**Hand-over: provincial highways office, verge and canal-bank mowing**

The office mows road verges and canal banks with men carrying brush cutters, and two slipped into the water last season. It is tendering for remote-controlled four-wheel mowers with a petrol-driven cutter and an electric skid-steered drive, so that the operator can stand clear. Taken over all its districts, we should plan for 400 machines a year.

What the tender and the foremen ask for:

- Cut at least 500 mm wide, leaving the grass between 60 and 90 mm tall.
- Work on banks up to 25 degrees, at 4 km/h or more.
- 1,000 W of rated drive motor power on 24 V, which is what the depot chargers supply.
- Work all day on petrol alone. There is no mains power at the roadside.
- Pass a trailer gate 1,000 mm wide, fit a 1,200 mm bay, and drive under guard rails whose lower edge is 550 mm above the ground.
- No more than 120 kg ready to work, since four people lift it out of ditches.
- Traffic passes close by. Nothing the cutter throws may fly out level, in any direction.
- If the radio link drops, the drive and the engine must shut off within 2 seconds, and the machine must not run away down the bank.
- Rain, wet grass, dust, and air up to 40 °C.
- Depots change wear parts themselves with ordinary hand tools.

The verges are full of stones, cans and the odd kerb, and the foremen expect the cutter to survive them.

The lowest compliant bid wins. The ceiling is 2,500 euros a machine, so we need a works cost below about 1,600. Nothing is fixed about how or where the parts are made. They will accept a plain machine if it is cheap to keep running.

**Design reasoning**

**What the bank asks of the wheels**

I size the drive at the limits: 120 kg on 25 degrees, with rolling resistance of a tenth of the wheel load. The pull is 1,177 N × (0.42 + 0.09) = 600 N. With 330 mm tyres that is 600 / 4 × 0.165 = 25 N m at each wheel. For shock I let two wheels carry the whole machine at 2 g, about 1.2 kN each.

**Wheels beside the deck**

A 550 mm cut needs a deck 570 wide. Wheels ahead of and behind it would let the mower trim to its full width, but 570 + 2 × 330 = 1,230 mm, which is too long for the bay. So the wheels stand beside the deck on a 670 wheelbase and a 784 track. The machine is 1,000 long and 880 wide. The price is a 165 mm strip on each side that the cutter can't reach.

The wide track also helps stability. Even if the centre of gravity were as high as the engine's starter housing, at 443 mm, the machine would tip sideways only at atan(392 / 443) = 41 degrees, and nose down, with its weight an estimated 50 mm ahead of the middle because of batteries and control box, at atan(285 / 443) = 33. Both are for standing still; turns and bumps on the bank are to be tested.

**Four small drives, not two large ones**

Two 500 W motors with chains to the second axle would also give 1,000 W, but the chains would run in wet grass and need adjusting. I use four bought 250 W, 24 V gearmotors, one to a wheel. Two spur stages, 8:48 and 11:72, give 39.3:1 and 76 rpm. That is 4.7 km/h, with 28 N m rated against the 25 needed.

Each motor hangs on three M8 bolts from a 6.35 mm bracket welded to the deck's skirt. The wheel's middle lies 44.5 mm beyond the 17 mm shaft's shoulder, so 1.2 kN bends the shaft to 1,200 × 44.5 / 482 = 111 MPa. The outer bearing, a 6004, takes 1.2 × 94 / 33.5 = 3.4 kN, against a static rating of about 5. Skidding adds a side force at the tread, 165 mm off the axis. The shaft's steel and the radius at its shoulder aren't known, so its fatigue strength is to be asked of the gearmotor's maker.

Spot turns cost more. With a sideways grip of 0.6, skidding round takes 0.6 × 0.906 × 670 / (4 × 784) = 0.116 of the machine's weight at each wheel, and climbing 25 degrees takes 0.128. Together that is about 43 N m at the estimated 110 kg and 47 at 120 kg. The electronics cap each motor at 20 A, or 42 N m, so on the steepest bank the machine must turn in a curve, wide enough for the tyres to skid less.

**A cutter straight on the crankshaft**

A separate spindle with a belt and clutch would let the blades stop while the engine runs, but it adds bearings, a housing and cost. I hang the cutter on the shaft of a vertical-shaft 224 cc engine. With the engine on a deck 160 mm high, the starter grip tops out at 455, below the guard rail. There is one cutting height, 74 mm, because a deck lift would spend money on a range nobody asked for.

A rigid blade would pass every kerb strike into the crankshaft. Two hardened 42CrMo4 blades therefore swing on pivots at 165 mm radius. At 3,000 rpm each 0.19 kg blade pulls 0.19 × 0.207 × 314² = 3.9 kN, and its bush, bolt and nut add 1.8. A 16 mm spigot on the bush carries this into a reamed hole in the carrier, at 5,700 / (16 × 4.1) = 87 MPa against the 355 at which the carrier's S355 yields, so the bolt only clamps.

**Current made on the move**

Level mowing draws about 118 N × 1.31 m/s / 0.7 = 220 W, or 1.3 kWh in six hours. Lead blocks for that weigh at least 33 kg, even if run flat. Instead, two 12 V, 12 Ah blocks of 3.6 kg each act as a buffer, and the engine drives a 28 V, 35 A alternator by a cogged belt on 100 and 63 mm pulleys. At full output and an assumed efficiency of 65% the alternator takes 980 / 0.65 = 1,500 W of the 4.1 kW that the engine gives at 3,000 rpm (13 N m × 314 rad/s) and leaves 2.6 for cutting. Whether that is enough in tall wet grass is to be tested.

The alternator swings on a pivot bolt to tension the belt. The belt runs under the deck in a folded shield. Above, a cover is divided round the alternator's waist, so that its fan draws through the upper slots and blows out through the lower.

**The deck is the frame**

A tube frame with a hung deck would be a second structure to weld. One folded sheet of 3.04 mm S235 is both frame and cutter housing. Two channel ribs, 60 deep, close against it as boxes near the axles and resist twist. A 4.76 mm doubler spreads the engine's feet, and two bearers 50 deep stiffen the deck beside it.

The skirts and a curved rear baffle reach down to 60 mm above the ground, below the blades' 74. At the front two slit rubber flaps, one against the other, reach down to 38 and let tall grass in. One alone would leave its slits as level ways out, so the second is the same piece turned round, with its slits 57 mm from the first's. The relief of the folds leaves 6 mm open between flap and skirt; a steel cheek, 48 long and 100 high, is welded outside each skirt to cover it.

**Folded sheet at 400 a year**

A pressed deck would be stiffer for its weight, but a tool at an assumed 60,000 euros adds 150 to each machine in the first year. The cost aim decides for laser cutting and the press brake, in four steel gauges. Every fold has an inside radius of one thickness and needs relief where folds meet. Covers and control box are 1.52 mm DC01, powder coated.

Hubs, pulleys and the blade adapter are turned from C45 bar, with broached keyways. The bushes are case-hardened and ground. The flaps, the battery pads and the lid seals are cut with steel-rule dies. Engine, gearmotors, wheels, alternator and switchgear are bought.

**Stopping, and staying put**

Battery plus goes through a 60 A fuse and a contactor to two drive boards, one for each side. The stop button breaks the coil supply of the contactor, the ignition relay and the relays that short the motors. Loss of signal has the same effect. The ignition relay also feeds a solenoid that holds off the engine's flywheel brake. Without that brake the cutter would coast down after the ignition is cut; with it, a spring brakes the flywheel as soon as the relay drops.

Four holding brakes would park the machine, but I left them out for cost. Shorted motors brake it instead. At 110 kg on 25 degrees each wheel sees 19 N m, so 9 A flows through 0.4 ohm. That is 3.6 V, and at 0.053 V for each rad/s of the motor a creep of about 3.6 / 0.053 / 39.3 × 0.165 = 0.29 m/s.

Rear motor leads run in conduit clipped along the deck. Supply and motor plugs are of opposite gender, so they can't be swapped.

**Building it and keeping it running**

The deck is welded and coated first. Then come the gearmotors, hubs and wheels, the engine from above, and the alternator, pulleys and belt. Shield, adapter and cutter follow from below, then the cover and the control box. The batteries slide in on their tray from the front, before the lid goes on.

A blade comes off with one bolt and nut. A belt takes longer: the adapter's 88 mm flange can't pass the shield's 48 mm hole, so cutter and adapter come off first. The alternator's cover must come off too, to reach the clamp bolt.

**Check against the brief**

- Cut: met, 550 mm wide against 500, at 74 mm, between the 60 and 90 asked.
- Slope: torque met for a straight climb with the four wheels sharing evenly, 25 N m against 28; missed for a spot turn, 43 at 110 kg and 47 at 120 kg against 42. How wide a curve keeps within the 42 is to be tested, and the office must still be asked whether such turns will do. If not, the cap must rise to 47 / 42 × 20 = 22.4 A, which gearmotors, boards and fuse must be shown to bear. Grip on wet grass, and the engine's lubrication at 25 degrees, are to be tested.
- Speed: met, 4.7 km/h at rated torque and 24 V.
- Drive power: met, 4 × 250 W at 24 V. The charging socket is fused at 10 A; the current and plug of the depots' chargers are still to be asked.
- All day on petrol: met by calculation for level mowing, still to be tested. Steady climbing at the limit draws about 48 A against the alternator's 35, which the batteries cover for less than an hour.
- Size: met, 880 wide, 1,000 long and 455 high, against 1,000, 1,200 and 550.
- Mass: about 110 kg by estimate (59 bought, 47 made, 4 for cables, oil and petrol), which leaves 10 for the brakes, runners and other added parts; to be weighed with them.
- Thrown objects: steel closes the level paths at the sides and the rear. At the front only the two slit rubber flaps do, between their steel cheeks, so that is to be tested, as is what bounces out below the edges. The second flap may hold back tall grass, which is to be tested too.
- Stones and kerbs: missed for a high kerb, otherwise to be tested. The blades swing back, but their bushes hang 10 mm lower on the rigid carrier, and a high kerb can reach them. Bolted-on runners must pass under the cutter from front to rear, clear of the bushes, and carry the machine over the kerb; they will flatten some grass, and must come off before the cutter does. Still to be worked out are their section, which must bear the machine between ribs 720 mm apart without bending up into the bushes, and how low they can hang before the wheels lose their grip at the kerb.
- Loss of link: the 2 second shut-off is to be tested, and so is the time that the flywheel brake takes to stop the cutter. Staying put is missed if the link drops while the machine points up or down the bank: at 0.29 m/s it creeps 17 m in a minute, far enough to reach the water. For a planned stop it is parked across the slope. Each gearmotor needs a spring-applied brake on the stop circuit, at some cost and weight. At 120 kg a wheel sees 20.5 N m, which is 20.5 / 39.3 = 0.52 N m at the motor. The control box's fan guards stand 35 mm behind the front motors and must move to make room; their new place and the brakes' feed are to be worked out. Whether locked wheels hold on wet grass is to be tested. The model that follows has neither these brakes, nor the runners, nor the charging limit named below, and each of them holds up its release.
- Rain, dust and 40 °C: to be tested.
- Hand tools: met for blades, tyres and gearmotors, which are all held by M8 or M10 bolts. The belt change, with cover, runners, cutter and adapter off, is to be tested.
- Cost: not costed. Before the tender the bought units need quotes, and the made pieces and the assembly a price, to set against the 1,600 euros. The folded deck, single cutting height and direct-driven cutter serve it; the brakes and all other added parts count against it.

One more weak spot remains. The alternator holds 28 V without limiting the current into flat batteries, which can overheat them; its regulator must sense the batteries' own current and hold that to their maker's limit, so that the drive still gets the rest. To be worked out are the place of a shunt in the batteries' lead and the way of its wires to the regulator, since all four holes of the harness grommets are taken.

design.py (build123d, millimetres) builds the pieces and their assembly, and ends with product, the parts list, where each made piece names the folder of its shop programs. Its other words: bodies: what moves as one, the first standing still; joins: how the copies of a body hold; joints: a tree, each at 0 in the pose drawn; stops: copies that meet at the end of a range; couples: gears, screws, belts and cables; rolls: how it runs on the floor; cables: drawn only; order: each copy with the way it comes from, and how far; show: about six seconds of the product at work; along: threaded on before the wire is fixed; yearly: how many are made in a year; spec: the ratings, loads, sizes and flows of such a product; drives: what moves each axis; tools: tool points with their payload; unit: two parts of one bought reducer or screw. Part 1 of 3:

FILE: design.py
"""Remote-controlled four-wheel mower: petrol cutter, electric skid steering. Left and right are as seen from in front (-y)."""

import math

from build123d import *


UP = (Align.CENTER, Align.CENTER, Align.MIN)
DOWN = (Align.CENTER, Align.CENTER, Align.MAX)
SIDES = (-1, 1)

# Stock gauges; every fold has an inside radius of one thickness
SKIN_T = 1.52
ALU_T = 1.9
DECK_T = 3.04
PLATE_T = 4.76
HEAVY_T = 6.35
CLEAR = {3: 3.4, 4: 4.5, 5: 5.5, 6: 6.6, 8: 9, 10: 11}  # clearance holes, by thread
CLINCH = {4: (5.4, 7.9, 2), 5: (6.4, 8.7, 2), 6: (8.7, 11, 4)}  # self-clinching nuts: hole, body, height

# Axes
AXLE_Y = 335
TYRE_D, TYRE_W = 330, 96  # 3.50-6
AXLE_Z = TYRE_D / 2
CRANK_Y = 60
BELT_SPAN = 215  # for a belt of 687
ALT_Y = CRANK_Y - BELT_SPAN

# Deck
DECK_W, DECK_FRONT, DECK_Z = 570, -470, 160
DECK_REAR = 440
SKIRT_H, LIP_H = 100, 42
DECK_CORNER = 10  # of skirts and rear lip
TAIL_L, TAIL_ANGLE = 45, 45  # sloping rear lip
UNDER_Z = DECK_Z - DECK_T
CRANK_HOLE = 80.4  # takes the engine's pilot
ALT_OPENING = (90, 56)
DOUBLER_W, DOUBLER_L = 212, 184
BEARER_X, BEARER_H, WELD_GAP = DOUBLER_W / 2 + 0.2, 50, 0.2
RIB_Y, RIB_H, RIB_FOOT = 360, 60, 50
RIB_DRAIN_D, RIB_DRAIN_X = 8, 265
BAFFLE_R, BAFFLE_H = 286, SKIRT_H - DECK_T  # as deep as the skirts
BAFFLE_ARC = 2 * math.degrees(math.asin((DECK_W / 2 - DECK_T - WELD_GAP) / (BAFFLE_R + DECK_T)))  # from skirt to skirt
BAFFLE_NOTCH = (2.5, 3.5)  # degrees and depth at each top corner, clear of the deck's folds
BRACKET_W, BRACKET_LOW, BRACKET_HIGH = 160, -85, 34  # about the axle
CRADLE_R = 55
CLIP_X, CLIP_YS = 245, (-130, 160)

# Flap
FLAP_T, FLAP_H = 4, 115
FLAP_PITCH, FLAP_SCREWS, FLAP_SCREW_Z = 52, 11, DECK_Z - 21
FLAP_TOP = 14  # above the screws
FLAP_SLITS, SLIT_W, SLIT_L = 4, 2, 85
STRIP_W, STRIP_H = 560, 25
FLAP_XS = [(k - (FLAP_SCREWS - 1) / 2) * FLAP_PITCH for k in range(FLAP_SCREWS)]
SLIT_XS = [DECK_W * ((k + 0.25) / (FLAP_SLITS + 1) - 0.5) for k in range(1, FLAP_SLITS + 1)]  # off centre: a flap turned round has its slits halfway between
FLAP_CORNER = 3
CHEEK_L = 48  # laps the ends of both flaps and the skirt

# Gearmotor: z runs out along the axle from the bracket's face, y up to the motor
MOUNT_X = DECK_W / 2 + HEAVY_T
MOTOR_UP, CAN_D, ENDPLATE_D = 66, 102, 104
CAN_Z, CAP_L = (-57, -2), 15
CASE_R, CASE_Z, CASE_FLOOR, CASE_WALL = 50, (7, 34), 4, 4
LID_T, NOSE_Z = 9, 53
TIE_R, TIE_ANGLES = 45, (15, 75, 135)  # screws that tie the motor's end plates together
PILOT_D = 42
LUGS, LUG_D, LUG_L = ((-62, 16), (62, 16), (0, -63)), 18, 30
CASE_SCREWS = ((-41, 54), (13, 73), (38, 40), (42, -33), (-42, -33), (-53, -10))
TEETH = ((8, 48), (11, 72))  # two spur stages of module 1
STAGE_Z = ((12, 19), (20, 33))
LAY_Y = ((sum(TEETH[1]) / 2) ** 2 - (sum(TEETH[0]) / 2) ** 2 + MOTOR_UP**2) / (2 * MOTOR_UP)
LAY = (-math.sqrt((sum(TEETH[1]) / 2) ** 2 - LAY_Y**2), LAY_Y)
RATIOS = [wheel / pinion for pinion, wheel in TEETH]
BEARINGS = {"6004": (20, 42, 12), "6002": (15, 32, 9), "6001": (12, 28, 8), "626": (6, 19, 6)}
TAIL_BEARING_Z, LAY_BEARING_ZS, ARMATURE_BEARING_ZS = 2, (5, 34), (-69, 2)
SEAL = (20, 35, 7)  # DIN 3760
AXLE_D, AXLE_SHOULDER, AXLE_L = 17, 56, 48
AXLE_KEY, AXLE_KEY_Z = (5, 5, 36), 80  # DIN 6885 A
SHAFT_PLAY = 0.03  # a sliding fit comes off the shaft

# Hub and wheel
HUB_BACK, HUB_SLEEVE_D, HUB_FLANGE_D, HUB_FLANGE_T = 42, 34, 88, 10
HUB_PILOT_D, HUB_PILOT_L, HUB_PCD = 36, 8, 70
END_WASHER_T = 4  # on the ends of axles and crankshaft
KEYWAY = {5: 2.3, 8: 3.3}  # depth in a hub, by the key's width, DIN 6885
EDGE = 0.5  # lead-in chamfer of turned pieces
RIM_T, BEAD_D, RIM_D, RIM_W, RIM_PCD = 2.5, 152, 180, 64, 108  # 2.50-6 split rim
VALVE_R = 62
TREAD_LUGS, TREAD_DEPTH = 17, 10
WALL_RIBS, WALL_RIB_R = ((100, 39.5), (121, 46.7)), 1.2  # radius and half width of the rings on a side wall
WHEEL_Z = AXLE_SHOULDER + HUB_BACK + RIM_T

# Engine: z runs up from its feet, y back from the crankshaft
ENGINE_PCD = 203
CRANK_D, CRANK_L, CRANK_SHOULDER = 25, 80, 14
CRANK_KEY, CRANK_KEY_Z = (8, 7, 50), -43  # DIN 6885 A
CENTRE_D, CENTRE_PITCH, CENTRE_L = 9.525, 1.058, 31.75  # 3/8-24 UNF x 1 1/4
BLOCK_H, CYLINDER_Z = 172, 105
SHROUD = (  # height, front, rear, half widths and corner radii in front and behind
    (200, -141, 197, 149, 92, 46, 40),
    (211, -141, 197, 149, 92, 46, 40),
    (222, -140, 196, 148, 91, 46, 40),
    (232, -137, 193, 145, 89, 46, 40),
    (240, -131, 187, 140, 85, 46, 40),
)
DOME = (  # the same for the fan housing that rises from it
    (230, -124, 186, 139, 82, 88, 44),
    (240, -119, 177, 136, 82, 90, 46),
    (250, -113, 160, 132, 83, 92, 50),
    (260, -107, 136, 126, 85, 94, 55),
    (270, -100, 106, 118, 88, 96, 60),
)
SHROUD_WALL, SHROUD_TOP = 3, DOME[-1][0]
STARTER_D, STARTER_H = 190, 13
FILLER, FILLER_D, FILLER_Z = (-98, -104), 60, (238, 266)
GRIP_AT, GRIP_TURN, GRIP_TILT = (50, -117, 274), -25, 16
AIR_AT, AIR_SIZE = (-158, 170, 82), (92, 165, 112)
SILENCER_AT, SILENCER_SIZE = (120, 150, 45), (92, 135, 110)
CRANKER = (116, -6)  # starter motor
OIL_AT, OIL_LEAN, OIL_NECK_L = (70, 44, 40), 45, 70  # between starter and silencer, leaning out from under the shroud
DRAIN_AT, DRAIN_L = (-70, 8, 17), 24
SPARK_AT, SPARK_WAY, SPARK_BOSS_L = (40, 191, 140), (0.45, 0.8, 0.4), 22

# Belt drive, grooves SPZ to ISO 4183
BELT_Z = DECK_Z - 28
BELT_PITCH_W, BELT_H, BELT_PITCH_H, BELT_ANGLE, GROOVE_DEPTH = 8.5, 8, 2, 36, 11
DRIVER_D, DRIVEN_D = 100, 63  # pitch diameters
DRIVER_ANGLE, DRIVEN_ANGLE = 38, 34
PULLEY_RIM, PULLEY_L, DRIVER_HUB_D, DRIVEN_HUB_D = 16, 22, 44, 30
ALT_D, ALT_H, ALT_EAR, ALT_BOSS_H, ALT_EAR_H = 118, 135, 82, 60, 28
ALT_SHAFT_D, ALT_KEY, ALT_KEY_Z = 15, (5, 5, 16), -25
STAY_W, STAY_RISER, STAY_HOLE_Y, STAY_END, STAY_PITCH = 40, 53, 77, 87, 22  # about the ear
PIVOT_NOSE, TENSION_NOSE = -24, -52
TAKE_UP, SLACKEN = 10, 13  # degrees that the alternator swings: 14 mm to tension the belt, 18 mm to fit it (ISO 155)
SHIELD_Y, SHIELD_W, SHIELD_H, SHIELD_FOOT, SHIELD_HOLE = (-214, 160), 122, 50, 26, 48
SHIELD_BOLTS = [(x, y) for x in (-35, 35) for y in (SHIELD_Y[0] - 15, SHIELD_Y[1] + 15)]

# Cutter: its height is fixed, at 74
CUT_D, PIVOT_R = 550, 165
ADAPTER_L, ADAPTER_D, ADAPTER_FLANGE_D, ADAPTER_FLANGE_T, ADAPTER_PILOT_L = 38, 40, 88, 10, 8
CARRIER_BOLT_R, CARRIER_W, CARRIER_END_R = 32, 84, 22
BLADE_W, BLADE_TIP_W, BLADE_SHANK, BLADE_BEVEL = 50, 36, 30, 25
BUSH_D, BUSH_L, BUSH_FLANGE_D, BUSH_FLANGE_T, BUSH_BORE, BUSH_PLAY, BUSH_RELIEF = 22, 5.4, 36, 3, 10.2, 0.4, 1
SPIGOT_D, SPIGOT_L, CUP_D, CUP_H, CUP_R = 16, 5.6, 26, 7, 1  # the bush's seat in the carrier, and its cup round the bolt's head
CARRIER_Z = BELT_Z - PULLEY_RIM / 2 - ADAPTER_L  # its top

# Alternator cover and throttle
COVER_W, COVER_Y, COVER_H = 284, (-245, -85), 233
COVER_FOOT, COVER_LIP = 30, 22
COVER_BOLTS = [(x, y) for x in (-124, 124) for y in (-205, -125)]
COVER_SCREWS = [(x, y) for x in (-122, 122) for y in (COVER_Y[0] + 13, COVER_Y[1] - 13)]
VENT_W, VENT_L, VENT_PITCH, VENTS, VENT_Y, VENT_ZS = 5, 45, 15, 7, -163, (55, 168)
GRILLE_W, GRILLE_PITCH = 6, 12
INTAKE, EXHAUST = (19, 80, 140), (15, 56, 42)  # slots, their length and height: in the front wall and in the back
DIVIDER_Z, DIVIDER_GAP, BELT_SHORT, SOCKET_ROOM = 78, 2.5, 4, 22  # it clears the alternator wherever a belt sets it
THROTTLE_Y, THROTTLE_Z, THROTTLE_R, THROTTLE_W, THROTTLE_SWING = -114, 197, 33, 34, 30
THROTTLE_L, TEE_L, TEE_D = 84, 60, 14
THROTTLE_SCREWS = ((-23, 4), (14, -38))
COVER_GROMMET, BACK_GROMMET = (-205, 205), (112, 98)  # (y, z) in the right side, (x, z) in the back

# Control box: heights are above the deck
BOX_W, BOX_D, BOX_FRONT_H, BOX_BACK_H, BOX_FRONT = 355, 188, 182, 237, DECK_FRONT + 5
SLOPE = math.atan((BOX_BACK_H - BOX_FRONT_H) / BOX_D)
BOX_BACK = BOX_FRONT + BOX_D - SKIN_T - 0.3  # outside of the back wall, under the lid's lip
BOX_LIP, BOX_FOOT, LID_DRIP, RELIEF, PUNCH_ROOM = 22, 45, 12, 2, 40
BOX_BOLTS = [(x, y) for x in (-141, 141) for y in (-440, -345)]
LID_SCREW_X, LID_SCREW_Z, LID_SCREW_S = 166, 53, 100
LID_SEAL_S, LID_SEAL_W, LID_SEAL_T, LID_GAP = (5, 190), 20, 1.5, 1  # foam under the lid's edges, squeezed by a third
AERIAL_X, AERIAL_Z, AERIAL_HOLE, AERIAL_OFF, AERIAL_H = 161, 185, 6.5, 26, 50  # behind the box's top corners
GAUGE_AT, GAUGE_SIZE, GAUGE_CUT = (-93, 95), (60, 30), (54, 25)  # on the panel: across, up the slope
LAMP_AT, LAMP_HOLE = (32, 88), 22.3
BUTTONS, BUTTON_HOLE, BUTTON_TRAVEL = ((108, 95), (108, 40), (32, 40)), 19.2, 2.6  # stop, power, start
FAN_Y, FAN_Z = -365, 71
GUARD_S, GUARD_T = 96, 7
FILTER_MAT = (86, 73, 4)
INLET_Y, INLET_Z, INLET_HOLE, INLET_SCREWS = -360, 156, 24, ((-20, 0), (20, 0))
INLET_CAP, INLET_T = (27, 28, 5), 3
INLET_PINS = ((4, 0), (-4, 0), (0, -4))  # plus, minus, spare
GROMMET_Y, MOTOR_GROMMET_Z, HARNESS_GROMMET_Z, GROMMET_HOLE, GROMMET_BORE = -298, 140, 175, 25, 19
CONDUIT_D, CONDUIT_PITCH, CORE_D, CORE_PITCH = 9, 9.2, 6, 6.6  # side by side in a grommet

# Inside the box
BATTERY, BATTERY_X, BATTERY_Y = (98, 151, 95), 49, -380  # 12 V 12 Ah blocks
POLE_X, POLE_Y, POLE_H, POLE_DEPTH = 33, -62, 3, 9  # M5 bolt terminals
PAD_T = 3
FOAM_L, FOAM_W, FOAM_T, FOAM_GAP, FOAM_X, FOAM_Z = 46, 24, 6, 4, 84, 17  # pads that take up the batteries' tolerance
TRAY_W, TRAY_LIP, STRAP_W, STRAP_BOLT_X = 256, 30, 50, 117
BATTERY_Z = SKIN_T + PAD_T
STRAP_Z = BATTERY_Z + BATTERY[2] + FOAM_GAP  # underside of its bridge
PLATE_W, PLATE_Z, PLATE_BAY = 296, (12, 227), (196, 100)
PLATE_SCREWS = [(x, z) for x in (-124, 124) for z in (109, 219)]
BOARD, BOARD_T, BOARD_PITCH, BOARD_Z, BOARD_HOLES, BOARD_HOLE_D = (92, 104), 1.6, 98, 171, (83, 95), 3.2
BOARD_CORNER, STANDOFF_D, STANDOFF_L = 3, 4.2, 10
POWER_PLUGS, PLUG_H, SIGNAL_SOCKET = ((-27, -44), (0, -44), (27, -44)), 24, (0, 46)  # on a drive board: motor, supply, motor
PLUG_PITCH, PLUG_PIN_D = 7.2, 4.5  # XT60
SOCKETS = {"panel": (0, 40), "left": (-40, 20), "right": (40, 20), "supply": (-30, -45), "fan": (-40, -2), "receiver": (-18, -45),
           "contactor": (-5, -45), "engine": (20, -44)}  # on the control board
PANEL_LEADS, XH_PITCH, VH_PITCH = ("gauge", "lamp", "start", "power", "stop"), 2.5, 3.96  # two pins each in the panel's plug
BLOCK_X, CONTACTOR_X, SWITCHGEAR_Z, SWITCHGEAR_PITCH = -126, 126, 58, 72
FUSE_PITCH, CONTACT_PITCH, CONTACT_TOP = 36, 26, 54  # studs of fuse block and contactor
HOLDER_AT, HOLDER_PITCH = (-50, 109), 36
BAR_AT, BAR_PITCH, BAR_STUDS, BAR_TOP = (45, 109), 100, (-30, -10, 10, 30), 21  # minus bar

# Axial fan 92 x 92 x 25, as sold
FAN_S = 92  # side of the square frame
FAN_T = 25  # depth of the frame
FAN_P = 82.5  # pitch of the four screw holes
FAN_HOLE = 4.3  # screw hole
FAN_FL = 4  # thickness of each of the two flanges
FAN_BORE = 88.2  # air duct's inner diameter
FAN_HUB = 37  # rotor hub's diameter
FAN_BLADES = 7  # blades
FAN_ARMS = 4  # struts that hold the motor
FAN_ARM = 3  # depth of the struts
FAN_WIRE = 1.4  # lead's outer diameter

# P-clip for the 9 mm conduit, as sold
P_CLIP_D = 9  # diameter of the cable, pipe or hose that it holds
P_CLIP_W = 12  # width of the steel band
P_CLIP_T = 0.8  # thickness of the band
P_CLIP_LINER = 1.5  # thickness of the rubber under the band
P_CLIP_BEND = 1.5  # inner radius of the upper leg's bend
P_CLIP_HOLE = 5.3  # screw hole
P_CLIP_HX = 13.0  # from the bundle's axis to the screw
P_CLIP_END = 19.0  # from the bundle's axis to the legs' end
P_CLIP_RUN = 5.03  # straight rubber on the lower leg
P_CLIP_ARC = 283  # how far the rubber goes round the loop
P_CLIP_WIDE = 14.4  # width over the rubber
CLIP_Z, CLIP_T = P_CLIP_T + P_CLIP_LINER + P_CLIP_D / 2, 2 * P_CLIP_T + 0.2  # the conduit's axis; the top of the legs

ENGINE_BOLTS = [(ENGINE_PCD / 2 * math.cos(a), ENGINE_PCD / 2 * math.sin(a)) for a in map(math.radians, range(45, 360, 90))]
STAY_BOLTS = [(s * ALT_EAR + k * STAY_PITCH / 2, ALT_Y - STAY_HOLE_Y) for s in SIDES for k in SIDES]
STRAP_BOLTS = [(s * STRAP_BOLT_X, BATTERY_Y) for s in SIDES]
CLIP_BOLTS = [(s * (CLIP_X + P_CLIP_HX), y) for s in SIDES for y in CLIP_YS]
DECK_NUTS = BOX_BOLTS + STRAP_BOLTS + COVER_BOLTS + STAY_BOLTS
FAN_HOLES = [(i * FAN_P / 2, k * FAN_P / 2) for i in SIDES for k in SIDES]
BOARD_SCREWS = [(i * BOARD_HOLES[0] / 2, k * BOARD_HOLES[1] / 2) for i in SIDES for k in SIDES]
STANDOFFS = [(k * BOARD_PITCH + x, BOARD_Z + y) for k in (-1, 0, 1) for x, y in BOARD_SCREWS]
STUDS = [(x, SWITCHGEAR_Z + k * SWITCHGEAR_PITCH / 2) for x in (BLOCK_X, CONTACTOR_X) for k in SIDES]
STUDS += [(x + k * pitch / 2, z) for (x, z), pitch in ((HOLDER_AT, HOLDER_PITCH), (BAR_AT, BAR_PITCH)) for k in SIDES]
PANEL = Plane((0, BOX_FRONT, BOX_FRONT_H), (1, 0, 0), (0, -math.sin(SLOPE), math.cos(SLOPE)))  # the lid's slope, in the box's frame


def at(origin, z=(0, 0, 1), x=None):
    """A place, by its origin and axes."""
    return Plane(origin, x or ((0, 1, 0) if abs(z[0]) > 0.9 else (1, 0, 0)), z).location


def slope_z(y, under=0):
    """Height of the panel at y, or of a plane that lies so far under it."""
    return BOX_FRONT_H + (y - BOX_FRONT) * math.tan(SLOPE) - under / math.cos(SLOPE)


def vee_width(angle, depth=0):
    """Width of a belt or its groove, so far under the top."""
    return BELT_PITCH_W + 2 * (BELT_PITCH_H - depth) * math.tan(math.radians(angle / 2))


def folded(points, t):
    """Section of a folded sheet whose middle line runs through the points."""
    with BuildSketch() as section:
        with BuildLine():
            FilletPolyline(*points, radius=1.5 * t)
        trace(line_width=t)
    return section.sketch


def flange(plane, a, b, t, leg):
    """Folds a leg toward the plane's z from the edge a-b of a sheet that lies on the plane, to the left of that edge."""
    start, end = plane.from_local_coords(b), plane.from_local_coords(a)
    along = (end - start).normalized()
    section = folded([(-1, t / 2), (1.5 * t, t / 2), (1.5 * t, leg)], t)
    extrude(Plane(start, plane.z_dir.cross(along), along) * section, amount=(end - start).length, dir=along)


def pierce(plane, points, d, depth=8):
    """Holes through a wall that lies near the plane."""
    with Locations(*[plane * Pos(*p) for p in points]):
        Cylinder(d / 2, 2 * depth, mode=Mode.SUBTRACT)


def turned(points, mode=Mode.ADD):
    """Revolves an outline of (radius, z) about z."""
    with BuildSketch(Plane.XZ) as outline:
        with BuildLine():
            Polyline(*points, close=True)
        make_face()
    revolve(outline.sketch, Axis.Z, mode=mode)


def post(d, z0, z1, places=((0, 0),), mode=Mode.ADD):
    """Upright cylinders from z0 to z1."""
    with Locations(*[(x, y, z0) for x, y in places]):
        Cylinder(d / 2, z1 - z0, align=UP, mode=mode)


def hull(*circles):
    """The outline of a band drawn round circles (x, y, radius), which are given anticlockwise."""
    runs = []
    for (x0, y0, r0), (x1, y1, r1) in zip(circles, circles[1:] + circles[:1]):
        a = math.atan2(y1 - y0, x1 - x0) - math.acos((r0 - r1) / math.hypot(x1 - x0, y1 - y0))
        runs.append([(x + r * math.cos(a), y + r * math.sin(a)) for x, y, r in ((x0, y0, r0), (x1, y1, r1))])
    with BuildSketch() as outline:
        with BuildLine():
            for (a, b), (c, _) in zip(runs, runs[1:] + runs[:1]):
                TangentArc(b, c, tangent=Line(a, b) % 1)
        make_face()
    return outline.sketch


def keyway(bore, width):
    """Broaches a keyway along +x through a hub."""
    with Locations((0, 0, 0)):
        Box(bore / 2 + KEYWAY[width], width, 200, align=(Align.MIN, Align.CENTER, Align.CENTER), mode=Mode.SUBTRACT)


def key_place(shaft_d, key, z):
    """Where a key lies in a shaft along z, on its +x side."""
    return at((shaft_d / 2 + KEYWAY[key[0]] - 0.3 - key[1], 0, z), (1, 0, 0), (0, 0, 1))


def key_seat(shaft_d, key, z):
    """Mills the pocket for that key."""
    with BuildSketch(Plane(key_place(shaft_d, key, z))) as seat:
        SlotOverall(key[2], key[0])
    extrude(seat.sketch, amount=key[1], mode=Mode.SUBTRACT)


# ---------------------------------------------------------------- chassis


def make_deck():
    """Top face on z = 0, origin midway between the wheels."""
    t, bend = DECK_T, 2 * DECK_T
    x, tail = DECK_W / 2 - t / 2, math.radians(TAIL_ANGLE)
    rear = DECK_REAR - 1.5 * t * math.tan(tail / 2)  # where the rear fold begins
    with BuildPart() as deck:
        skirts = folded([(-x, -SKIRT_H), (-x, -t / 2), (x, -t / 2), (x, -SKIRT_H)], t)
        extrude(Plane.XZ.offset(-rear) * skirts, amount=rear - DECK_FRONT - bend, dir=(0, -1, 0))
        lips = folded([(DECK_FRONT + t / 2, -LIP_H), (DECK_FRONT + t / 2, -t / 2), (DECK_REAR, -t / 2), (DECK_REAR + TAIL_L * math.cos(tail), -t / 2 - TAIL_L * math.sin(tail))], t)
        extrude(Plane.YZ * lips, amount=DECK_W / 2 - bend, both=True)
        across = deck.edges().filter_by(lambda e: abs(e.length - t) < 0.01)
        fillet(across.group_by(Axis.Z)[0] + across.group_by(Axis.Y)[-1], DECK_CORNER)
        with BuildSketch():
            with Locations((0, CRANK_Y)):
                Circle(CRANK_HOLE / 2)
            with Locations((0, ALT_Y)):
                SlotOverall(*ALT_OPENING, rotation=90)
        extrude(amount=-t, mode=Mode.SUBTRACT)
        pierce(Plane.XY, [(x, CRANK_Y + y) for x, y in ENGINE_BOLTS], CLEAR[8])
        pierce(Plane.XY, [(-ALT_EAR, ALT_Y)], CLEAR[10])
        pierce(Plane.XY, DECK_NUTS + SHIELD_BOLTS, CLINCH[6][0])
        pierce(Plane.XY, CLIP_BOLTS, CLINCH[5][0])
        pierce(Plane.XZ.offset(-DECK_FRONT), [(x, FLAP_SCREW_Z - DECK_Z) for x in FLAP_XS], CLEAR[6])
        pierce(Plane.YZ, [(s * AXLE_Y, AXLE_Z + LUGS[2][1] - DECK_Z) for s in SIDES], CLEAR[8], DECK_W)
    return deck.part


def make_doubler():
    with BuildPart() as doubler:
        with BuildSketch():
            RectangleRounded(DOUBLER_W, DOUBLER_L, 10)
            Circle(CRANK_HOLE / 2, mode=Mode.SUBTRACT)
            with Locations(*ENGINE_BOLTS):
                Circle(CLEAR[8] / 2, mode=Mode.SUBTRACT)
        extrude(amount=PLATE_T)
    return doubler.part


def make_cross_rib():
    """A channel beside an axle, welded along both legs and round its ends: it ties the skirts together and takes the deck's twist. Its top edges lie on z = 0."""
    t = DECK_T
    half = DECK_W / 2 - t - 0.3
    with BuildPart() as rib:
        channel = folded([(t / 2, 0), (t / 2, t / 2 - RIB_H), (RIB_FOOT - t / 2, t / 2 - RIB_H), (RIB_FOOT - t / 2, 0)], t)
        extrude(Plane.YZ * channel, amount=half, both=True)
        chamfer(rib.edges().filter_by(Axis.Y).group_by(Axis.Z)[-1], 2 * t)  # clears the deck's folds
        pierce(Plane.XY.offset(-RIB_H), [(s * RIB_DRAIN_X, RIB_FOOT / 2) for s in SIDES], RIB_DRAIN_D)  # vent and drain
    return rib.part


def make_engine_bearer():
    """Stands on edge beside the doubler, from the front rib to the baffle, and lifts the engine's rocking above its running speed; x is the length along the deck."""
    end = CRANK_Y + math.sqrt(BAFFLE_R**2 - (BEARER_X + PLATE_T) ** 2)
    with BuildPart() as bearer:
        with BuildSketch():
            with Locations((-RIB_Y, 0)):
                Rectangle(end + RIB_Y, BEARER_H, align=(Align.MIN, Align.MAX))
        extrude(amount=PLATE_T)
    return bearer.part


def make_baffle():
    """Shuts the cutter's chamber at the rear, from skirt to skirt; its top edge lies on z = 0."""
    with BuildPart() as baffle:
        for short, top in ((0, -BAFFLE_NOTCH[1]), (BAFFLE_NOTCH[0], 0)):
            with BuildSketch(Plane.XZ.rotated((0, 0, 90 - BAFFLE_ARC / 2 + short))):
                with Locations((BAFFLE_R, top)):
                    Rectangle(DECK_T, BAFFLE_H + top, align=(Align.MIN, Align.MAX))
            revolve(axis=Axis.Z, revolution_arc=BAFFLE_ARC - 2 * short)
    return baffle.part


def make_motor_bracket():
    """The gearmotor's face lies on z = 0, its axle on the origin."""
    with BuildPart() as bracket:
        with BuildSketch() as outline:
            with Locations((0, BRACKET_LOW)):
                Rectangle(BRACKET_W, BRACKET_HIGH - BRACKET_LOW, align=(Align.CENTER, Align.MIN))
            fillet(outline.vertices(), 17)
            with Locations((0, MOTOR_UP)):
                Circle(CRADLE_R, mode=Mode.SUBTRACT)
            Circle(PILOT_D / 2 + 0.2, mode=Mode.SUBTRACT)  # seat of the gear case's pilot
            with Locations(*LUGS):
                Circle(CLEAR[8] / 2, mode=Mode.SUBTRACT)
        extrude(amount=-HEAVY_T)
    return bracket.part


def make_flap():
    """Origin on the middle screw."""
    with BuildPart() as flap:
        with BuildSketch():
            with Locations((0, FLAP_TOP - FLAP_H / 2)):
                RectangleRounded(DECK_W, FLAP_H, FLAP_CORNER)
            with Locations(*[(x, FLAP_TOP - FLAP_H) for x in SLIT_XS]):
                SlotOverall(2 * SLIT_L, SLIT_W, rotation=90, mode=Mode.SUBTRACT)
            with GridLocations(FLAP_PITCH, 0, FLAP_SCREWS, 1):
                Circle(CLEAR[6] / 2, mode=Mode.SUBTRACT)
        extrude(amount=FLAP_T)
    return flap.part


def make_flap_cheek():
    """Covers the gap between the flaps and a skirt, from outside; origin in its middle."""
    with BuildPart() as cheek:
        with BuildSketch():
            RectangleRounded(CHEEK_L, SKIRT_H, 3)
        extrude(amount=DECK_T)
    return cheek.part


def make_flap_strip():
    with BuildPart() as strip:
        with BuildSketch():
            RectangleRounded(STRIP_W, STRIP_H, 3)
            with GridLocations(FLAP_PITCH, 0, FLAP_SCREWS, 1):
                Circle(CLEAR[6] / 2, mode=Mode.SUBTRACT)
        extrude(amount=DECK_T)
    return strip.part


# ---------------------------------------------------------------- turned pieces


def flanged_outline(bore, pilot_d, pilot_l, flange_d, flange_t, sleeve_d, back):
    """(radius, z) round a hub whose flange face lies on z = 0, with the pilot above it."""
    b, p, f, s, c = bore / 2, pilot_d / 2, flange_d / 2, sleeve_d / 2, EDGE
    return [(b, pilot_l - c), (b + c, pilot_l), (p - c, pilot_l), (p, pilot_l - c), (p, 0), (f - c, 0), (f, -c),
            (f, c - flange_t), (f - c, -flange_t), (s + 2, -flange_t), (s, -flange_t - 2), (s, c - back), (s - c, -back), (b + c, -back), (b, c - back)]


def make_hub():
    with BuildPart() as hub:
        turned(flanged_outline(AXLE_D, HUB_PILOT_D, HUB_PILOT_L, HUB_FLANGE_D, HUB_FLANGE_T, HUB_SLEEVE_D, HUB_BACK))
        with PolarLocations(HUB_PCD / 2, 4, 45):
            Hole(8 / 2)  # M8
        keyway(AXLE_D, AXLE_KEY[0])
    return hub.part


def make_blade_adapter():
    with BuildPart() as adapter:
        turned(flanged_outline(CRANK_D, ADAPTER_D, ADAPTER_PILOT_L, ADAPTER_FLANGE_D, ADAPTER_FLANGE_T, ADAPTER_D, ADAPTER_L))
        with PolarLocations(CARRIER_BOLT_R, 2, 90):
            Hole(10 / 2)  # M10
        keyway(CRANK_D, CRANK_KEY[0])
    return adapter.part


def pulley(pitch_d, angle, hub_d, bore, key):
    """The groove's middle lies on z = 0, the hub above it."""
    r, h, b, c = pitch_d / 2 + BELT_PITCH_H, hub_d / 2, bore / 2, EDGE
    w, top = PULLEY_RIM / 2, PULLEY_L - PULLEY_RIM / 2
    mouth, root = vee_width(angle) / 2, vee_width(angle, GROOVE_DEPTH) / 2
    with BuildPart() as wheel:
        turned([(b, top - c), (b + c, top), (h - c, top), (h, top - c), (h, w), (r - c, w), (r, w - c), (r, c - w), (r - c, -w), (b + c, -w), (b, c - w)])
        turned([(r, mouth), (r - GROOVE_DEPTH, root), (r - GROOVE_DEPTH, -root), (r, -mouth)], Mode.SUBTRACT)
        keyway(bore, key[0])
    return wheel.part


def make_engine_pulley():
    return pulley(DRIVER_D, DRIVER_ANGLE, DRIVER_HUB_D, CRANK_D, CRANK_KEY)


def make_alternator_pulley():
    return pulley(DRIVEN_D, DRIVEN_ANGLE, DRIVEN_HUB_D, ALT_SHAFT_D, ALT_KEY)


def make_blade_bush():
    """The flange's bearing face lies on z = 0. The spigot takes the blade's pull into the carrier; the cup keeps soil and stones off the bolt's head."""
    b, p, s, f, c = BUSH_BORE / 2, (SPIGOT_D - SHAFT_PLAY) / 2, BUSH_D / 2, BUSH_FLANGE_D / 2, EDGE
    top, rim, r = BUSH_L + SPIGOT_L, -BUSH_FLANGE_T - CUP_H, BUSH_RELIEF
    with BuildPart() as bush:
        with BuildSketch(Plane.XZ):
            with BuildLine():
                Polyline((s, 0), (f - c, 0), (f, -c), (f, rim), (CUP_D / 2, rim))
                FilletPolyline((CUP_D / 2, rim), (CUP_D / 2, -BUSH_FLANGE_T), (b + c, -BUSH_FLANGE_T), radius=CUP_R)
                Line((b + c, -BUSH_FLANGE_T), (b, c - BUSH_FLANGE_T))  # clears the fillet under the bolt's head
                Polyline((b, c - BUSH_FLANGE_T), (b, top), (p - c, top), (p, top - c), (p, BUSH_L + r))
                Polyline((p, BUSH_L), (s - c, BUSH_L), (s, BUSH_L - c), (s, r))
                for radius, z in ((s, 0), (p, BUSH_L)):  # run-outs for the grinding wheel
                    ThreePointArc((radius, z + r), (radius - r / 2, z + r / 2), (radius, z))
            make_face()
        revolve(axis=Axis.Z)
    return bush.part


# ---------------------------------------------------------------- cutter and belt drive


def make_blade_carrier():
    with BuildPart() as carrier:
        with BuildSketch():
            add(hull((0, 0, CARRIER_W / 2 + 4), (PIVOT_R, 0, CARRIER_END_R)))
            mirror(about=Plane.YZ)
            Circle(ADAPTER_D / 2 + 0.15, mode=Mode.SUBTRACT)
            with PolarLocations(CARRIER_BOLT_R, 2):
                Circle(CLEAR[10] / 2, mode=Mode.SUBTRACT)
            with PolarLocations(PIVOT_R, 2):
                Circle(SPIGOT_D / 2, mode=Mode.SUBTRACT)  # reamed H7
        extrude(amount=HEAVY_T)
    return carrier.part


BLADE_L = math.sqrt((CUT_D / 2) ** 2 - (BLADE_W / 2) ** 2) - PIVOT_R  # pivot to tip


def blade_outline():
    """The pivot is the origin; the straight edge at -y leads."""
    w = BLADE_W / 2
    with BuildSketch() as outline:
        with BuildLine():
            Polyline((0, -w), (BLADE_L, -w), (BLADE_L, BLADE_TIP_W - w), (BLADE_SHANK, w), (0, w))
            ThreePointArc((0, w), (-w, 0), (0, -w))
        make_face()
        Circle((BUSH_D + BUSH_PLAY) / 2, mode=Mode.SUBTRACT)
    return outline.sketch


def make_blade():
    w = BLADE_W / 2
    with BuildPart() as blade:
        extrude(blade_outline(), amount=PLATE_T)
        with BuildSketch(Plane.YZ.offset(BLADE_SHANK)):
            Polygon((-w, 0), (PLATE_T / math.tan(math.radians(BLADE_BEVEL)) - w, PLATE_T), (-w, PLATE_T), align=None)
        extrude(amount=BLADE_L, mode=Mode.SUBTRACT)  # cutting edge
    return blade.part


def stay(height, nose):
    """A cranked strap from the deck up over one of the alternator's ears, which stands on the origin."""
    t = PLATE_T
    with BuildPart() as strap:
        extrude(Plane.YZ * folded([(nose, height + t / 2), (STAY_RISER, height + t / 2), (STAY_RISER, t / 2), (STAY_END, t / 2)], t), amount=STAY_W / 2, both=True)
        ends = strap.edges().filter_by(Axis.Z).group_by(Axis.Y)
        fillet(ends[0] + ends[-1], 6)
        pierce(Plane.XY, [(s * STAY_PITCH / 2, STAY_HOLE_Y) for s in SIDES], CLEAR[6])
    return strap.part


def make_pivot_bracket():
    with BuildPart() as bracket:
        add(stay(ALT_BOSS_H, PIVOT_NOSE))
        pierce(Plane.XY.offset(ALT_BOSS_H), [(0, 0)], CLEAR[10])
    return bracket.part


def make_tension_arm():
    """The alternator's pivot lies on +x, the engine toward -y."""
    with BuildPart() as arm:
        add(stay(ALT_EAR_H, TENSION_NOSE))
        with BuildSketch(Plane.XY.offset(ALT_EAR_H)):
            SlotArc(Edge.make_circle(2 * ALT_EAR, Plane((2 * ALT_EAR, 0, 0)), 180 - TAKE_UP, 180 + SLACKEN), CLEAR[8])
        extrude(amount=PLATE_T, mode=Mode.SUBTRACT)
    return arm.part


def make_belt_shield():
    """Its feet lie under the deck on z = 0."""
    t, bend = SKIN_T, 2 * SKIN_T
    (y0, y1), x, floor = SHIELD_Y, SHIELD_W / 2 - bend, t / 2 - SHIELD_H
    with BuildPart() as shield:
        hat = folded([(y0 - SHIELD_FOOT, -t / 2), (y0 + t / 2, -t / 2), (y0 + t / 2, floor), (y1 - t / 2, floor), (y1 - t / 2, -t / 2), (y1 + SHIELD_FOOT, -t / 2)], t)
        extrude(Plane.YZ * hat, amount=x, both=True)
        for a, b in (((x, y0 + bend), (x, y1 - bend)), ((-x, y1 - bend), (-x, y0 + bend))):
            flange(Plane.XY.offset(-SHIELD_H), a, b, t, SHIELD_H - PLATE_T - 1.5)  # sides stop under the doubler
        pierce(Plane.XY.offset(-SHIELD_H), [(0, CRANK_Y)], SHIELD_HOLE)
        pierce(Plane.XY, SHIELD_BOLTS, CLEAR[6])
    return shield.part


# ---------------------------------------------------------------- covers, each on the deck's top, z = 0


def grille(y, slots, length, z):
    """A row of upright slots through a wall that lies across the machine."""
    with BuildSketch(Plane.XZ.offset(-y)) as row:
        with Locations((0, z)), GridLocations(GRILLE_PITCH, 0, slots, 1):
            SlotOverall(length, GRILLE_W, rotation=90)
    extrude(row.sketch, amount=SKIN_T, both=True, mode=Mode.SUBTRACT)


def make_alternator_cover():
    t, bend = SKIN_T, 2 * SKIN_T
    (y0, y1), x, top = COVER_Y, COVER_W / 2, COVER_H - SKIN_T
    with BuildPart() as cover:
        walls = folded([(t / 2 - x, y1), (t / 2 - x, y0 + t / 2), (x - t / 2, y0 + t / 2), (x - t / 2, y1)], t)
        extrude(Plane.XY.offset(bend) * walls, amount=top - 2 * bend, dir=(0, 0, 1))
        for s in SIDES:
            side = Plane((s * x, 0, 0), (0, -s, 0), (-s, 0, 0))
            a, b = sorted((-s * (y0 + bend), -s * y1))
            flange(side, (a, bend), (b, bend), t, COVER_FOOT)
            with Locations((s * (x - t / 2), (y0 + y1 + bend) / 2 + 1, top - bend)):
                Box(t, y1 - y0 - bend - 2, bend, align=UP)  # the sides reach up to the lid
        flange(Plane((0, y0, 0), (-1, 0, 0), (0, 1, 0)), (x - bend, top - bend), (bend - x, top - bend), t, COVER_LIP)
        for s, z in ((-1, VENT_ZS[0]), (-1, VENT_ZS[1]), (1, VENT_ZS[0])):
            with BuildSketch(Plane.YZ.offset(s * x)):
                with Locations((VENT_Y, z)), GridLocations(VENT_PITCH, 0, VENTS, 1):
                    SlotOverall(VENT_L, VENT_W, rotation=90)
            extrude(amount=t, both=True, mode=Mode.SUBTRACT)
        grille(y0, *INTAKE)
        pierce(Plane.YZ.offset(x), [COVER_GROMMET], GROMMET_HOLE)
        pierce(Plane.YZ.offset(x), [(THROTTLE_Y + y, THROTTLE_Z + z) for y, z in THROTTLE_SCREWS], CLINCH[5][0])
        pierce(Plane.XY, COVER_BOLTS, CLEAR[6])
        pierce(Plane.XY.offset(top), [p for p in COVER_SCREWS if p[1] < ALT_Y], CLINCH[5][0])
    return cover.part


def make_cover_back():
    t, y, top = SKIN_T, COVER_Y[1], COVER_H - SKIN_T
    with BuildPart() as back:
        extrude(Plane.YZ * folded([(y - t / 2, 2 * t), (y - t / 2, top - t / 2), (y - COVER_LIP, top - t / 2)], t), amount=COVER_W / 2 - t, both=True)
        grille(y, *EXHAUST)
        pierce(Plane.XZ.offset(-y), [BACK_GROMMET], GROMMET_HOLE)
        pierce(Plane.XY.offset(top), [p for p in COVER_SCREWS if p[1] > ALT_Y], CLINCH[5][0])
    return back.part


def make_air_divider():
    """Parts the cover round the alternator's waist, so that its fan draws through the upper slots and blows out through the lower."""
    take_up = ALT_EAR * math.sin(math.radians(TAKE_UP))
    with BuildPart() as divider:
        with BuildSketch():
            with Locations((0, sum(COVER_Y) / 2)):
                RectangleRounded(COVER_W - 2 * SKIN_T, COVER_Y[1] - COVER_Y[0] - 2 * SKIN_T, 3)
            with Locations((0, ALT_Y + (BELT_SHORT - take_up) / 2)):
                SlotCenterToCenter(take_up + BELT_SHORT, ALT_D + 2 * DIVIDER_GAP, rotation=90, mode=Mode.SUBTRACT)
            with Locations(*COVER_BOLTS):
                Circle(SOCKET_ROOM / 2, mode=Mode.SUBTRACT)
        extrude(amount=SKIN_T)
    return divider.part


def make_cover_lid():
    with BuildPart() as lid:
        with BuildSketch():
            with Locations((0, sum(COVER_Y) / 2)):
                RectangleRounded(COVER_W, COVER_Y[1] - COVER_Y[0], 3)
            with Locations(*COVER_SCREWS):
                Circle(CLEAR[5] / 2, mode=Mode.SUBTRACT)
        extrude(amount=SKIN_T)
    return lid.part


def make_control_box():
    """Back and sides in one, with lips for the lid and feet for the deck."""
    t, bend, x = SKIN_T, 2 * SKIN_T, BOX_W / 2
    y0, y1 = BOX_FRONT + t + bend, BOX_BACK - bend
    side = Plane((-x, 0, 0), (0, 1, 0), (1, 0, 0))
    lip = t + LID_GAP  # under the panel's face
    corners = [(y0, bend), (y1, bend), (y1, slope_z(y1, lip + bend)), (y0, slope_z(y0, lip + bend))]
    with BuildPart() as box:
        with BuildSketch(side):
            Polygon(*corners, align=None)
        extrude(amount=t)
        for a, b, leg, inset in zip(corners, corners[1:] + corners[:1], (BOX_FOOT, x, BOX_LIP, BOX_LIP), (RELIEF, 0, PUNCH_ROOM, RELIEF)):
            way = (Vector(b) - Vector(a)).normalized()
            flange(side, Vector(a) + way * inset, Vector(b) - way * min(inset, RELIEF), t, leg)  # foot, half of the back, top lip, front lip
        with BuildSketch(side):  # behind its top lip the side reaches up to the lid's seal
            Polygon(*[(y, slope_z(y, under)) for y, under in ((y1 - RELIEF, lip), (y1 - PUNCH_ROOM + 4, lip), (y1 - PUNCH_ROOM + 4, lip + 2 * bend), (y1 - RELIEF, lip + 2 * bend))], align=None)
        extrude(amount=t)
        mirror(about=Plane.YZ)
        pierce(Plane.YZ, [(FAN_Y, FAN_Z)], FAN_BORE, BOX_W)
        pierce(Plane.YZ, [(FAN_Y + y, FAN_Z + z) for y, z in FAN_HOLES], CLEAR[4], BOX_W)
        pierce(Plane.YZ, [(GROMMET_Y, MOTOR_GROMMET_Z)], GROMMET_HOLE, BOX_W)
        pierce(Plane.YZ.offset(x), [(GROMMET_Y, HARNESS_GROMMET_Z)], GROMMET_HOLE)
        with BuildSketch(side):
            with Locations((INLET_Y, INLET_Z)):
                Circle(INLET_HOLE / 2)
                with Locations(*[(-y, z) for y, z in INLET_SCREWS]):
                    Circle(CLEAR[3] / 2)
        extrude(amount=t, mode=Mode.SUBTRACT)
        pierce(Plane.XY, BOX_BOLTS, CLEAR[6])
        pierce(Plane.XZ.offset(-BOX_BACK), PLATE_SCREWS, CLINCH[4][0])
        pierce(Plane.XZ.offset(-BOX_BACK), [(s * AERIAL_X, AERIAL_Z) for s in SIDES], AERIAL_HOLE)
        pierce(Plane.XZ.offset(-BOX_FRONT), [(s * LID_SCREW_X, LID_SCREW_Z) for s in SIDES], CLINCH[5][0])
        pierce(PANEL, [(s * LID_SCREW_X, LID_SCREW_S) for s in SIDES], CLINCH[5][0])
    return box.part


def make_box_lid():
    """Front and sloping panel in one, with a drip lip over the back."""
    t = SKIN_T
    y0, y1 = BOX_FRONT + t / 2, BOX_FRONT + BOX_D - t / 2
    with BuildPart() as lid:
        section = folded([(y0, 0.5), (y0, slope_z(y0, t / 2)), (y1, slope_z(y1, t / 2)), (y1, BOX_BACK_H - LID_DRIP)], t)
        extrude(Plane.YZ * section, amount=BOX_W / 2, both=True)
        pierce(Plane.XZ.offset(-BOX_FRONT), [(s * LID_SCREW_X, LID_SCREW_Z) for s in SIDES], CLEAR[5])
        pierce(PANEL, [(s * LID_SCREW_X, LID_SCREW_S) for s in SIDES], CLEAR[5])
        pierce(PANEL, [LAMP_AT], LAMP_HOLE)
        pierce(PANEL, BUTTONS, BUTTON_HOLE)
        with BuildSketch(PANEL):
            with Locations(GAUGE_AT):
                RectangleRounded(*GAUGE_CUT, 1)
        extrude(amount=-t, mode=Mode.SUBTRACT)
    return lid.part


def make_lid_seal():
    """The origin is the lid's screw; the outer edge lies toward +x. It is adhesive on the face that meets the lid."""
    with BuildPart() as seal:
        with BuildSketch():
            with Locations((BOX_W / 2 - LID_SCREW_X - LID_SEAL_W / 2, sum(LID_SEAL_S) / 2 - LID_SCREW_S)):
                RectangleRounded(LID_SEAL_W, LID_SEAL_S[1] - LID_SEAL_S[0], 1)
            Circle(CLEAR[5] / 2, mode=Mode.SUBTRACT)
        extrude(amount=LID_SEAL_T / 2, both=True)
    return seal.part


def make_battery_tray():
    t = SKIN_T
    rear = BATTERY[1] / 2 + t / 2
    front = -rear - FOAM_GAP
    with BuildPart() as tray:
        extrude(Plane.YZ * folded([(front, TRAY_LIP), (front, t / 2), (rear, t / 2), (rear, TRAY_LIP)], t), amount=TRAY_W / 2, both=True)
        pierce(Plane.XY, [(s * STRAP_BOLT_X, 0) for s in SIDES], CLEAR[6])
    return tray.part


def make_battery_strap():
    """Its feet lie on z = 0, on the tray."""
    t = SKIN_T
    x, top = BATTERY_X + BATTERY[0] / 2 + FOAM_GAP + t / 2, STRAP_Z - t / 2
    with BuildPart() as strap:
        hat = folded([(-TRAY_W / 2, t / 2), (-x, t / 2), (-x, top), (x, top), (x, t / 2), (TRAY_W / 2, t / 2)], t)
        extrude(Plane.XZ * hat, amount=STRAP_W / 2, both=True)
        pierce(Plane.XY, [(s * STRAP_BOLT_X, 0) for s in SIDES], CLEAR[6])
    return strap.part


def make_battery_pad():
    with BuildPart() as pad:
        with BuildSketch():
            RectangleRounded(2 * BATTERY[0] - 4, BATTERY[1] - 4, 5)
        extrude(amount=PAD_T)
    return pad.part


def make_foam_pad():
    """Its adhesive side lies on z = 0."""
    with BuildPart() as foam:
        with BuildSketch():
            RectangleRounded(FOAM_L, FOAM_W, 3)
        extrude(amount=FOAM_T)
    return foam.part


def make_board_plate():
    """y is the height above the deck."""
    with BuildPart() as plate:
        with BuildSketch() as outline:
            with Locations((0, PLATE_Z[0])):
                Rectangle(PLATE_W, PLATE_Z[1] - PLATE_Z[0], align=(Align.CENTER, Align.MIN))
            Rectangle(*PLATE_BAY, align=(Align.CENTER, Align.MIN), mode=Mode.SUBTRACT)  # clears the batteries
            fillet(outline.vertices(), 5)
            for places, d in ((PLATE_SCREWS, CLEAR[4]), (STANDOFFS, STANDOFF_D), (STUDS, 4)):
                with Locations(*places):
                    Circle(d / 2, mode=Mode.SUBTRACT)
        extrude(amount=ALU_T)
    return plate.part


def bare_board():
    with BuildSketch() as outline:
        RectangleRounded(*BOARD, BOARD_CORNER)
        with Locations(*BOARD_SCREWS):
            Circle(BOARD_HOLE_D / 2, mode=Mode.SUBTRACT)
    return outline.sketch


def make_drive_board():  # one MOSFET bridge for a side, with a current sensor and a braking relay for each motor
    with BuildPart() as board:
        extrude(bare_board(), amount=BOARD_T)
        post(PLUG_PIN_D, 0, BOARD_T, [(x + s * PLUG_PITCH / 2, y) for x, y in POWER_PLUGS for s in SIDES], Mode.SUBTRACT)
    return board.part


def make_control_board():  # mixer, supplies and relays
    with BuildPart() as board:
        extrude(bare_board(), amount=BOARD_T)
    return board.part


# ---------------------------------------------------------------- gearmotor, bought


def case_outline(inset=0):
    return hull((0, 0, CASE_R - inset), (0, MOTOR_UP, 13 - inset), (*LAY, 30 - inset))


def make_gear_case():
    floor = CASE_Z[0] + CASE_FLOOR
    with BuildPart() as case:
        extrude(Plane.XY.offset(CASE_Z[0]) * case_outline(), amount=CASE_Z[1] - CASE_Z[0], dir=(0, 0, 1))
        post(11, *CASE_Z, CASE_SCREWS)
        post(ENDPLATE_D, CAN_Z[1], CASE_Z[0], [(0, MOTOR_UP)])
        post(PILOT_D, CAN_Z[1], CASE_Z[0])
        post(LUG_D, 0, LUG_L, LUGS)
        for x, y in LUGS:  # webs from the lugs to the case
            with Locations(Location((0.8 * x, 0.8 * y, CASE_Z[0]), (0, 0, math.degrees(math.atan2(y, x))))):
                Box(20, 12, LUG_L - CASE_Z[0] - 4, align=UP)
        extrude(Plane.XY.offset(floor) * case_outline(CASE_WALL), amount=CASE_Z[1], dir=(0, 0, 1), mode=Mode.SUBTRACT)
        post(8.5, 0, LUG_L, LUGS, Mode.SUBTRACT)
        post(BEARINGS["6002"][1], TAIL_BEARING_Z, floor, mode=Mode.SUBTRACT)
        post(BEARINGS["626"][1], LAY_BEARING_ZS[0], floor, [LAY], Mode.SUBTRACT)
        post(BEARINGS["6001"][1], CAN_Z[1], floor - 1, [(0, MOTOR_UP)], Mode.SUBTRACT)
        post(14, CAN_Z[1], floor, [(0, MOTOR_UP)], Mode.SUBTRACT)
        for a in TIE_ANGLES:  # countersunk heads in the end plate
            with Locations(Pos(0, MOTOR_UP, CASE_Z[0]) * Rot(0, 0, a) * Pos(TIE_R, 0)):
                Torus(4, 0.5, mode=Mode.SUBTRACT)
                with PolarLocations(0, 2, 0, 180):
                    Box(4.4, 1, 3, mode=Mode.SUBTRACT)
    return case.part


def make_gear_cover():
    z0 = CASE_Z[1]
    z1 = z0 + LID_T
    with BuildPart() as cover:
        extrude(Plane.XY.offset(z0) * case_outline(), amount=LID_T, dir=(0, 0, 1))
        chamfer(cover.faces().sort_by(Axis.Z)[-1].edges(), 1)
        post(11, z0, z1, CASE_SCREWS)
        extrude(Plane.XY.offset(z1) * hull((0, 0, 30), (*LAY, 14)), amount=3, dir=(0, 0, 1))
        chamfer(cover.faces().sort_by(Axis.Z)[-1].edges(), 1.5)
        turned([(0, z1), (26, z1), (24, NOSE_Z - 1), (23, NOSE_Z), (0, NOSE_Z)])
        with Locations(*[(x, y, z1) for x, y in CASE_SCREWS]):  # heads of its screws
            Cone(4, 3, 3, align=UP)
        with Locations(*[Location((x, y, z1 + 3), (0, 0, a)) for x, y in CASE_SCREWS for a in (0, 90)]):
            Box(4.4, 1, 3, mode=Mode.SUBTRACT)
        post(BEARINGS["6004"][1], z0, NOSE_Z - SEAL[2], mode=Mode.SUBTRACT)
        post(SEAL[1], z0, NOSE_Z, mode=Mode.SUBTRACT)
        post(BEARINGS["626"][1], z0, z0 + BEARINGS["626"][2], [LAY], Mode.SUBTRACT)
    return cover.part


def make_motor_can():
    """With its four ferrite magnets; the motor's axis is z."""
    with BuildPart() as can:
        with BuildSketch(Plane.XY.offset(CAN_Z[0] + 10)):
            Circle(CAN_D / 2 - 1)
            Circle(38, mode=Mode.SUBTRACT)
            with PolarLocations(0, 2, 45, 180):
                Rectangle(CAN_D, 12, mode=Mode.SUBTRACT)
        extrude(amount=38)
        turned([(CAN_D / 2 - 3, CAN_Z[0]), (CAN_D / 2, CAN_Z[0]), (CAN_D / 2, CAN_Z[1]), (CAN_D / 2 - 3, CAN_Z[1])])
    return can.part

def make_motor_cap():
    r, z1 = ENDPLATE_D / 2, CAN_Z[0]
    z0, seat = z1 - CAP_L, ARMATURE_BEARING_ZS[0]
    with BuildPart() as cap:
        turned([(0, z0), (18, z0), (20, z0 + 3), (37, z0 + 3), (38, z0 + 1), (41, z0 + 1), (42, z0 + 3), (r - 4, z0 + 3), (r, z0 + 7), (r, z1), (r - 4, z1),
                (r - 6, z0 + 6), (18, z0 + 6), (18, seat + 8), (14, seat + 8), (14, seat), (0, seat)])
        with Locations((0, 0, z0 + 1)), PolarLocations(28, 8):
            Box(20, 2.5, 3, align=UP)  # ribs
        with Locations((0, 0, z0 + 5)), PolarLocations(28, 4, 45):
            Box(24, 12, CAP_L - 5, align=UP)  # brush holders
        with Locations((0, 0, z0 + 1)), PolarLocations(TIE_R, 4, TIE_ANGLES[0]):
            Cylinder(2.5, 2, align=UP)  # ends of the tie screws
        with Locations((0, r, z1 - 6)):
            Box(16, 14, 11)  # the lead's outlet
    return cap.part


def make_armature():
    z0, z1 = ARMATURE_BEARING_ZS
    journal = (BEARINGS["6001"][0] - SHAFT_PLAY) / 2
    with BuildPart() as armature:
        with BuildSketch(Plane.XY.offset(CAN_Z[0] + 12)):
            Circle(37)
            with PolarLocations(37, 16):
                Rectangle(10, 3, mode=Mode.SUBTRACT)
        extrude(amount=34)
        turned([(0, z0 + 0.5), (journal, z0 + 0.5), (journal, z0 + 8), (8, z0 + 8), (8, z0 + 9), (15, z0 + 9), (15, -53), (27, -53), (31, -49), (31, -8), (27, -4),
                (8, -4), (8, z1), (journal, z1), (journal, z1 + 8), (TEETH[0][0] / 2 - 0.1, z1 + 9), (TEETH[0][0] / 2 - 0.1, STAGE_Z[0][1]), (0, STAGE_Z[0][1])])
    return armature.part


def make_layshaft():  # gears at their pitch circles
    with BuildPart() as layshaft:
        post(BEARINGS["626"][0] - SHAFT_PLAY, LAY_BEARING_ZS[0] + 0.5, LAY_BEARING_ZS[1] + 5.5)
        post(9, CASE_Z[0] + CASE_FLOOR, CASE_Z[1])
        post(TEETH[0][1] - 0.2, *STAGE_Z[0])
        post(TEETH[1][0] - 0.2, STAGE_Z[0][1], STAGE_Z[1][1])
    return layshaft.part


def make_output_shaft():  # its gear at the pitch circle
    tail, main, end = [(d - SHAFT_PLAY) / 2 for d in (BEARINGS["6002"][0], BEARINGS["6004"][0], AXLE_D)]
    floor, tip = CASE_Z[0] + CASE_FLOOR, AXLE_SHOULDER + AXLE_L
    with BuildPart() as shaft:
        turned([(0, TAIL_BEARING_Z + 0.5), (tail, TAIL_BEARING_Z + 0.5), (tail, floor), (12, floor), (12, CASE_Z[1]), (main, CASE_Z[1]), (main, AXLE_SHOULDER),
                (end, AXLE_SHOULDER), (end, tip - 1), (end - 1, tip), (4, tip), (4, tip - 22), (0, tip - 22)])
        post(TEETH[1][1] - 0.2, *STAGE_Z[1])
        key_seat(AXLE_D, AXLE_KEY, AXLE_KEY_Z)
    return shaft.part


def make_bearing(name):  # sealed, as one piece
    bore, outside, w = BEARINGS[name]
    a, b = (bore / 2 + k * (outside - bore) / 2 for k in (0.28, 0.72))
    with BuildPart() as bearing:
        turned([(bore / 2, 0), (a, 0), (a, 0.6), (b, 0.6), (b, 0), (outside / 2, 0), (outside / 2, w), (b, w), (b, w - 0.6), (a, w - 0.6), (a, w), (bore / 2, w)])
    return bearing.part


def make_shaft_seal():
    lip, r, w = SEAL[0] / 2, SEAL[1] / 2, SEAL[2]
    with BuildPart() as seal:
        turned([(r, 0), (r, w), (lip + 1, w), (lip, 2), (lip + 1.5, 1), (lip + 2.5, w - 1.5), (r - 1.5, w - 1.5), (r - 1.5, 0)])
    return seal.part


# ---------------------------------------------------------------- wheel, bought; its middle lies on z = 0


def tyre_section(crown, shoulder, half, seat=RIM_W / 2, foot=RIM_D / 2):
    """Section in (radius, z) from the rim's flange over the side wall and the crown."""
    with BuildSketch(Plane.XZ) as section:
        with BuildLine():
            Polyline((foot, seat), (BEAD_D / 2, seat), (BEAD_D / 2, -seat), (foot, -seat))
            for s in SIDES:
                ThreePointArc((foot, s * seat), ((foot + shoulder) / 2 + 3, s * half), (shoulder, s * (half - 5)))
            ThreePointArc((shoulder, half - 5), (crown, 0), (shoulder, 5 - half))
        make_face()
    return section.sketch


def make_tyre():
    r, half = TYRE_D / 2, TYRE_W / 2
    with BuildPart() as lug:  # one bar of the chevron, from past the middle to the shoulder
        with BuildSketch(Plane.YZ.offset(r - 42)):
            Polygon((-28, -5), (-15, -7), (-2, 14), (14, 28), (24, half), (8, half), (0, 34), (-16, 20), align=None)
        extrude(amount=45)
        with BuildSketch(Plane.XZ.rotated((0, 0, -20))):
            with BuildLine():
                Polyline((r - 14, half), (r - 26, half), (r - 38, half - 6), (r - 38, 6 - half), (r - 26, -half), (r - 14, -half))
                ThreePointArc((r - 14, -half), (r, 0), (r - 14, half))
            make_face()
        revolve(axis=Axis.Z, revolution_arc=40, mode=Mode.INTERSECT)
    pair = lug.part, mirror(lug.part, Plane.XY)
    with BuildPart() as tyre:
        revolve(tyre_section(r - TREAD_DEPTH, r - 22, half - 1), Axis.Z)
        for radius, z in WALL_RIBS:
            with Locations((0, 0, z), (0, 0, -z)):
                Torus(radius, WALL_RIB_R)
        add([pair[k % 2].rotate(Axis.Z, 180 * k / TREAD_LUGS, transform=True) for k in range(2 * TREAD_LUGS)])
        revolve(tyre_section(r - TREAD_DEPTH - 6, r - 27, half - 6, RIM_W / 2 - 7), Axis.Z, mode=Mode.SUBTRACT)
    return tyre.part


def make_inner_tube():
    r, half = TYRE_D / 2, TYRE_W / 2
    with BuildPart() as tube:
        with BuildSketch(Plane.XZ):
            with Locations(((BEAD_D / 2 + r - TREAD_DEPTH - 6) / 2, 0)):
                Ellipse((r - TREAD_DEPTH - 6 - BEAD_D / 2) / 2 - 0.1, half - 19)
                Ellipse((r - TREAD_DEPTH - 6 - BEAD_D / 2) / 2 - 1.6, half - 20.5, mode=Mode.SUBTRACT)
        revolve(axis=Axis.Z)
        with Locations(at((VALVE_R, 0, 12), (1, 0, 0))):
            Cylinder(3.8, BEAD_D / 2 + 4.5 - VALVE_R, align=UP)  # bent valve
        post(8.4, 7, 32, [(VALVE_R, 0)])
    return tube.part
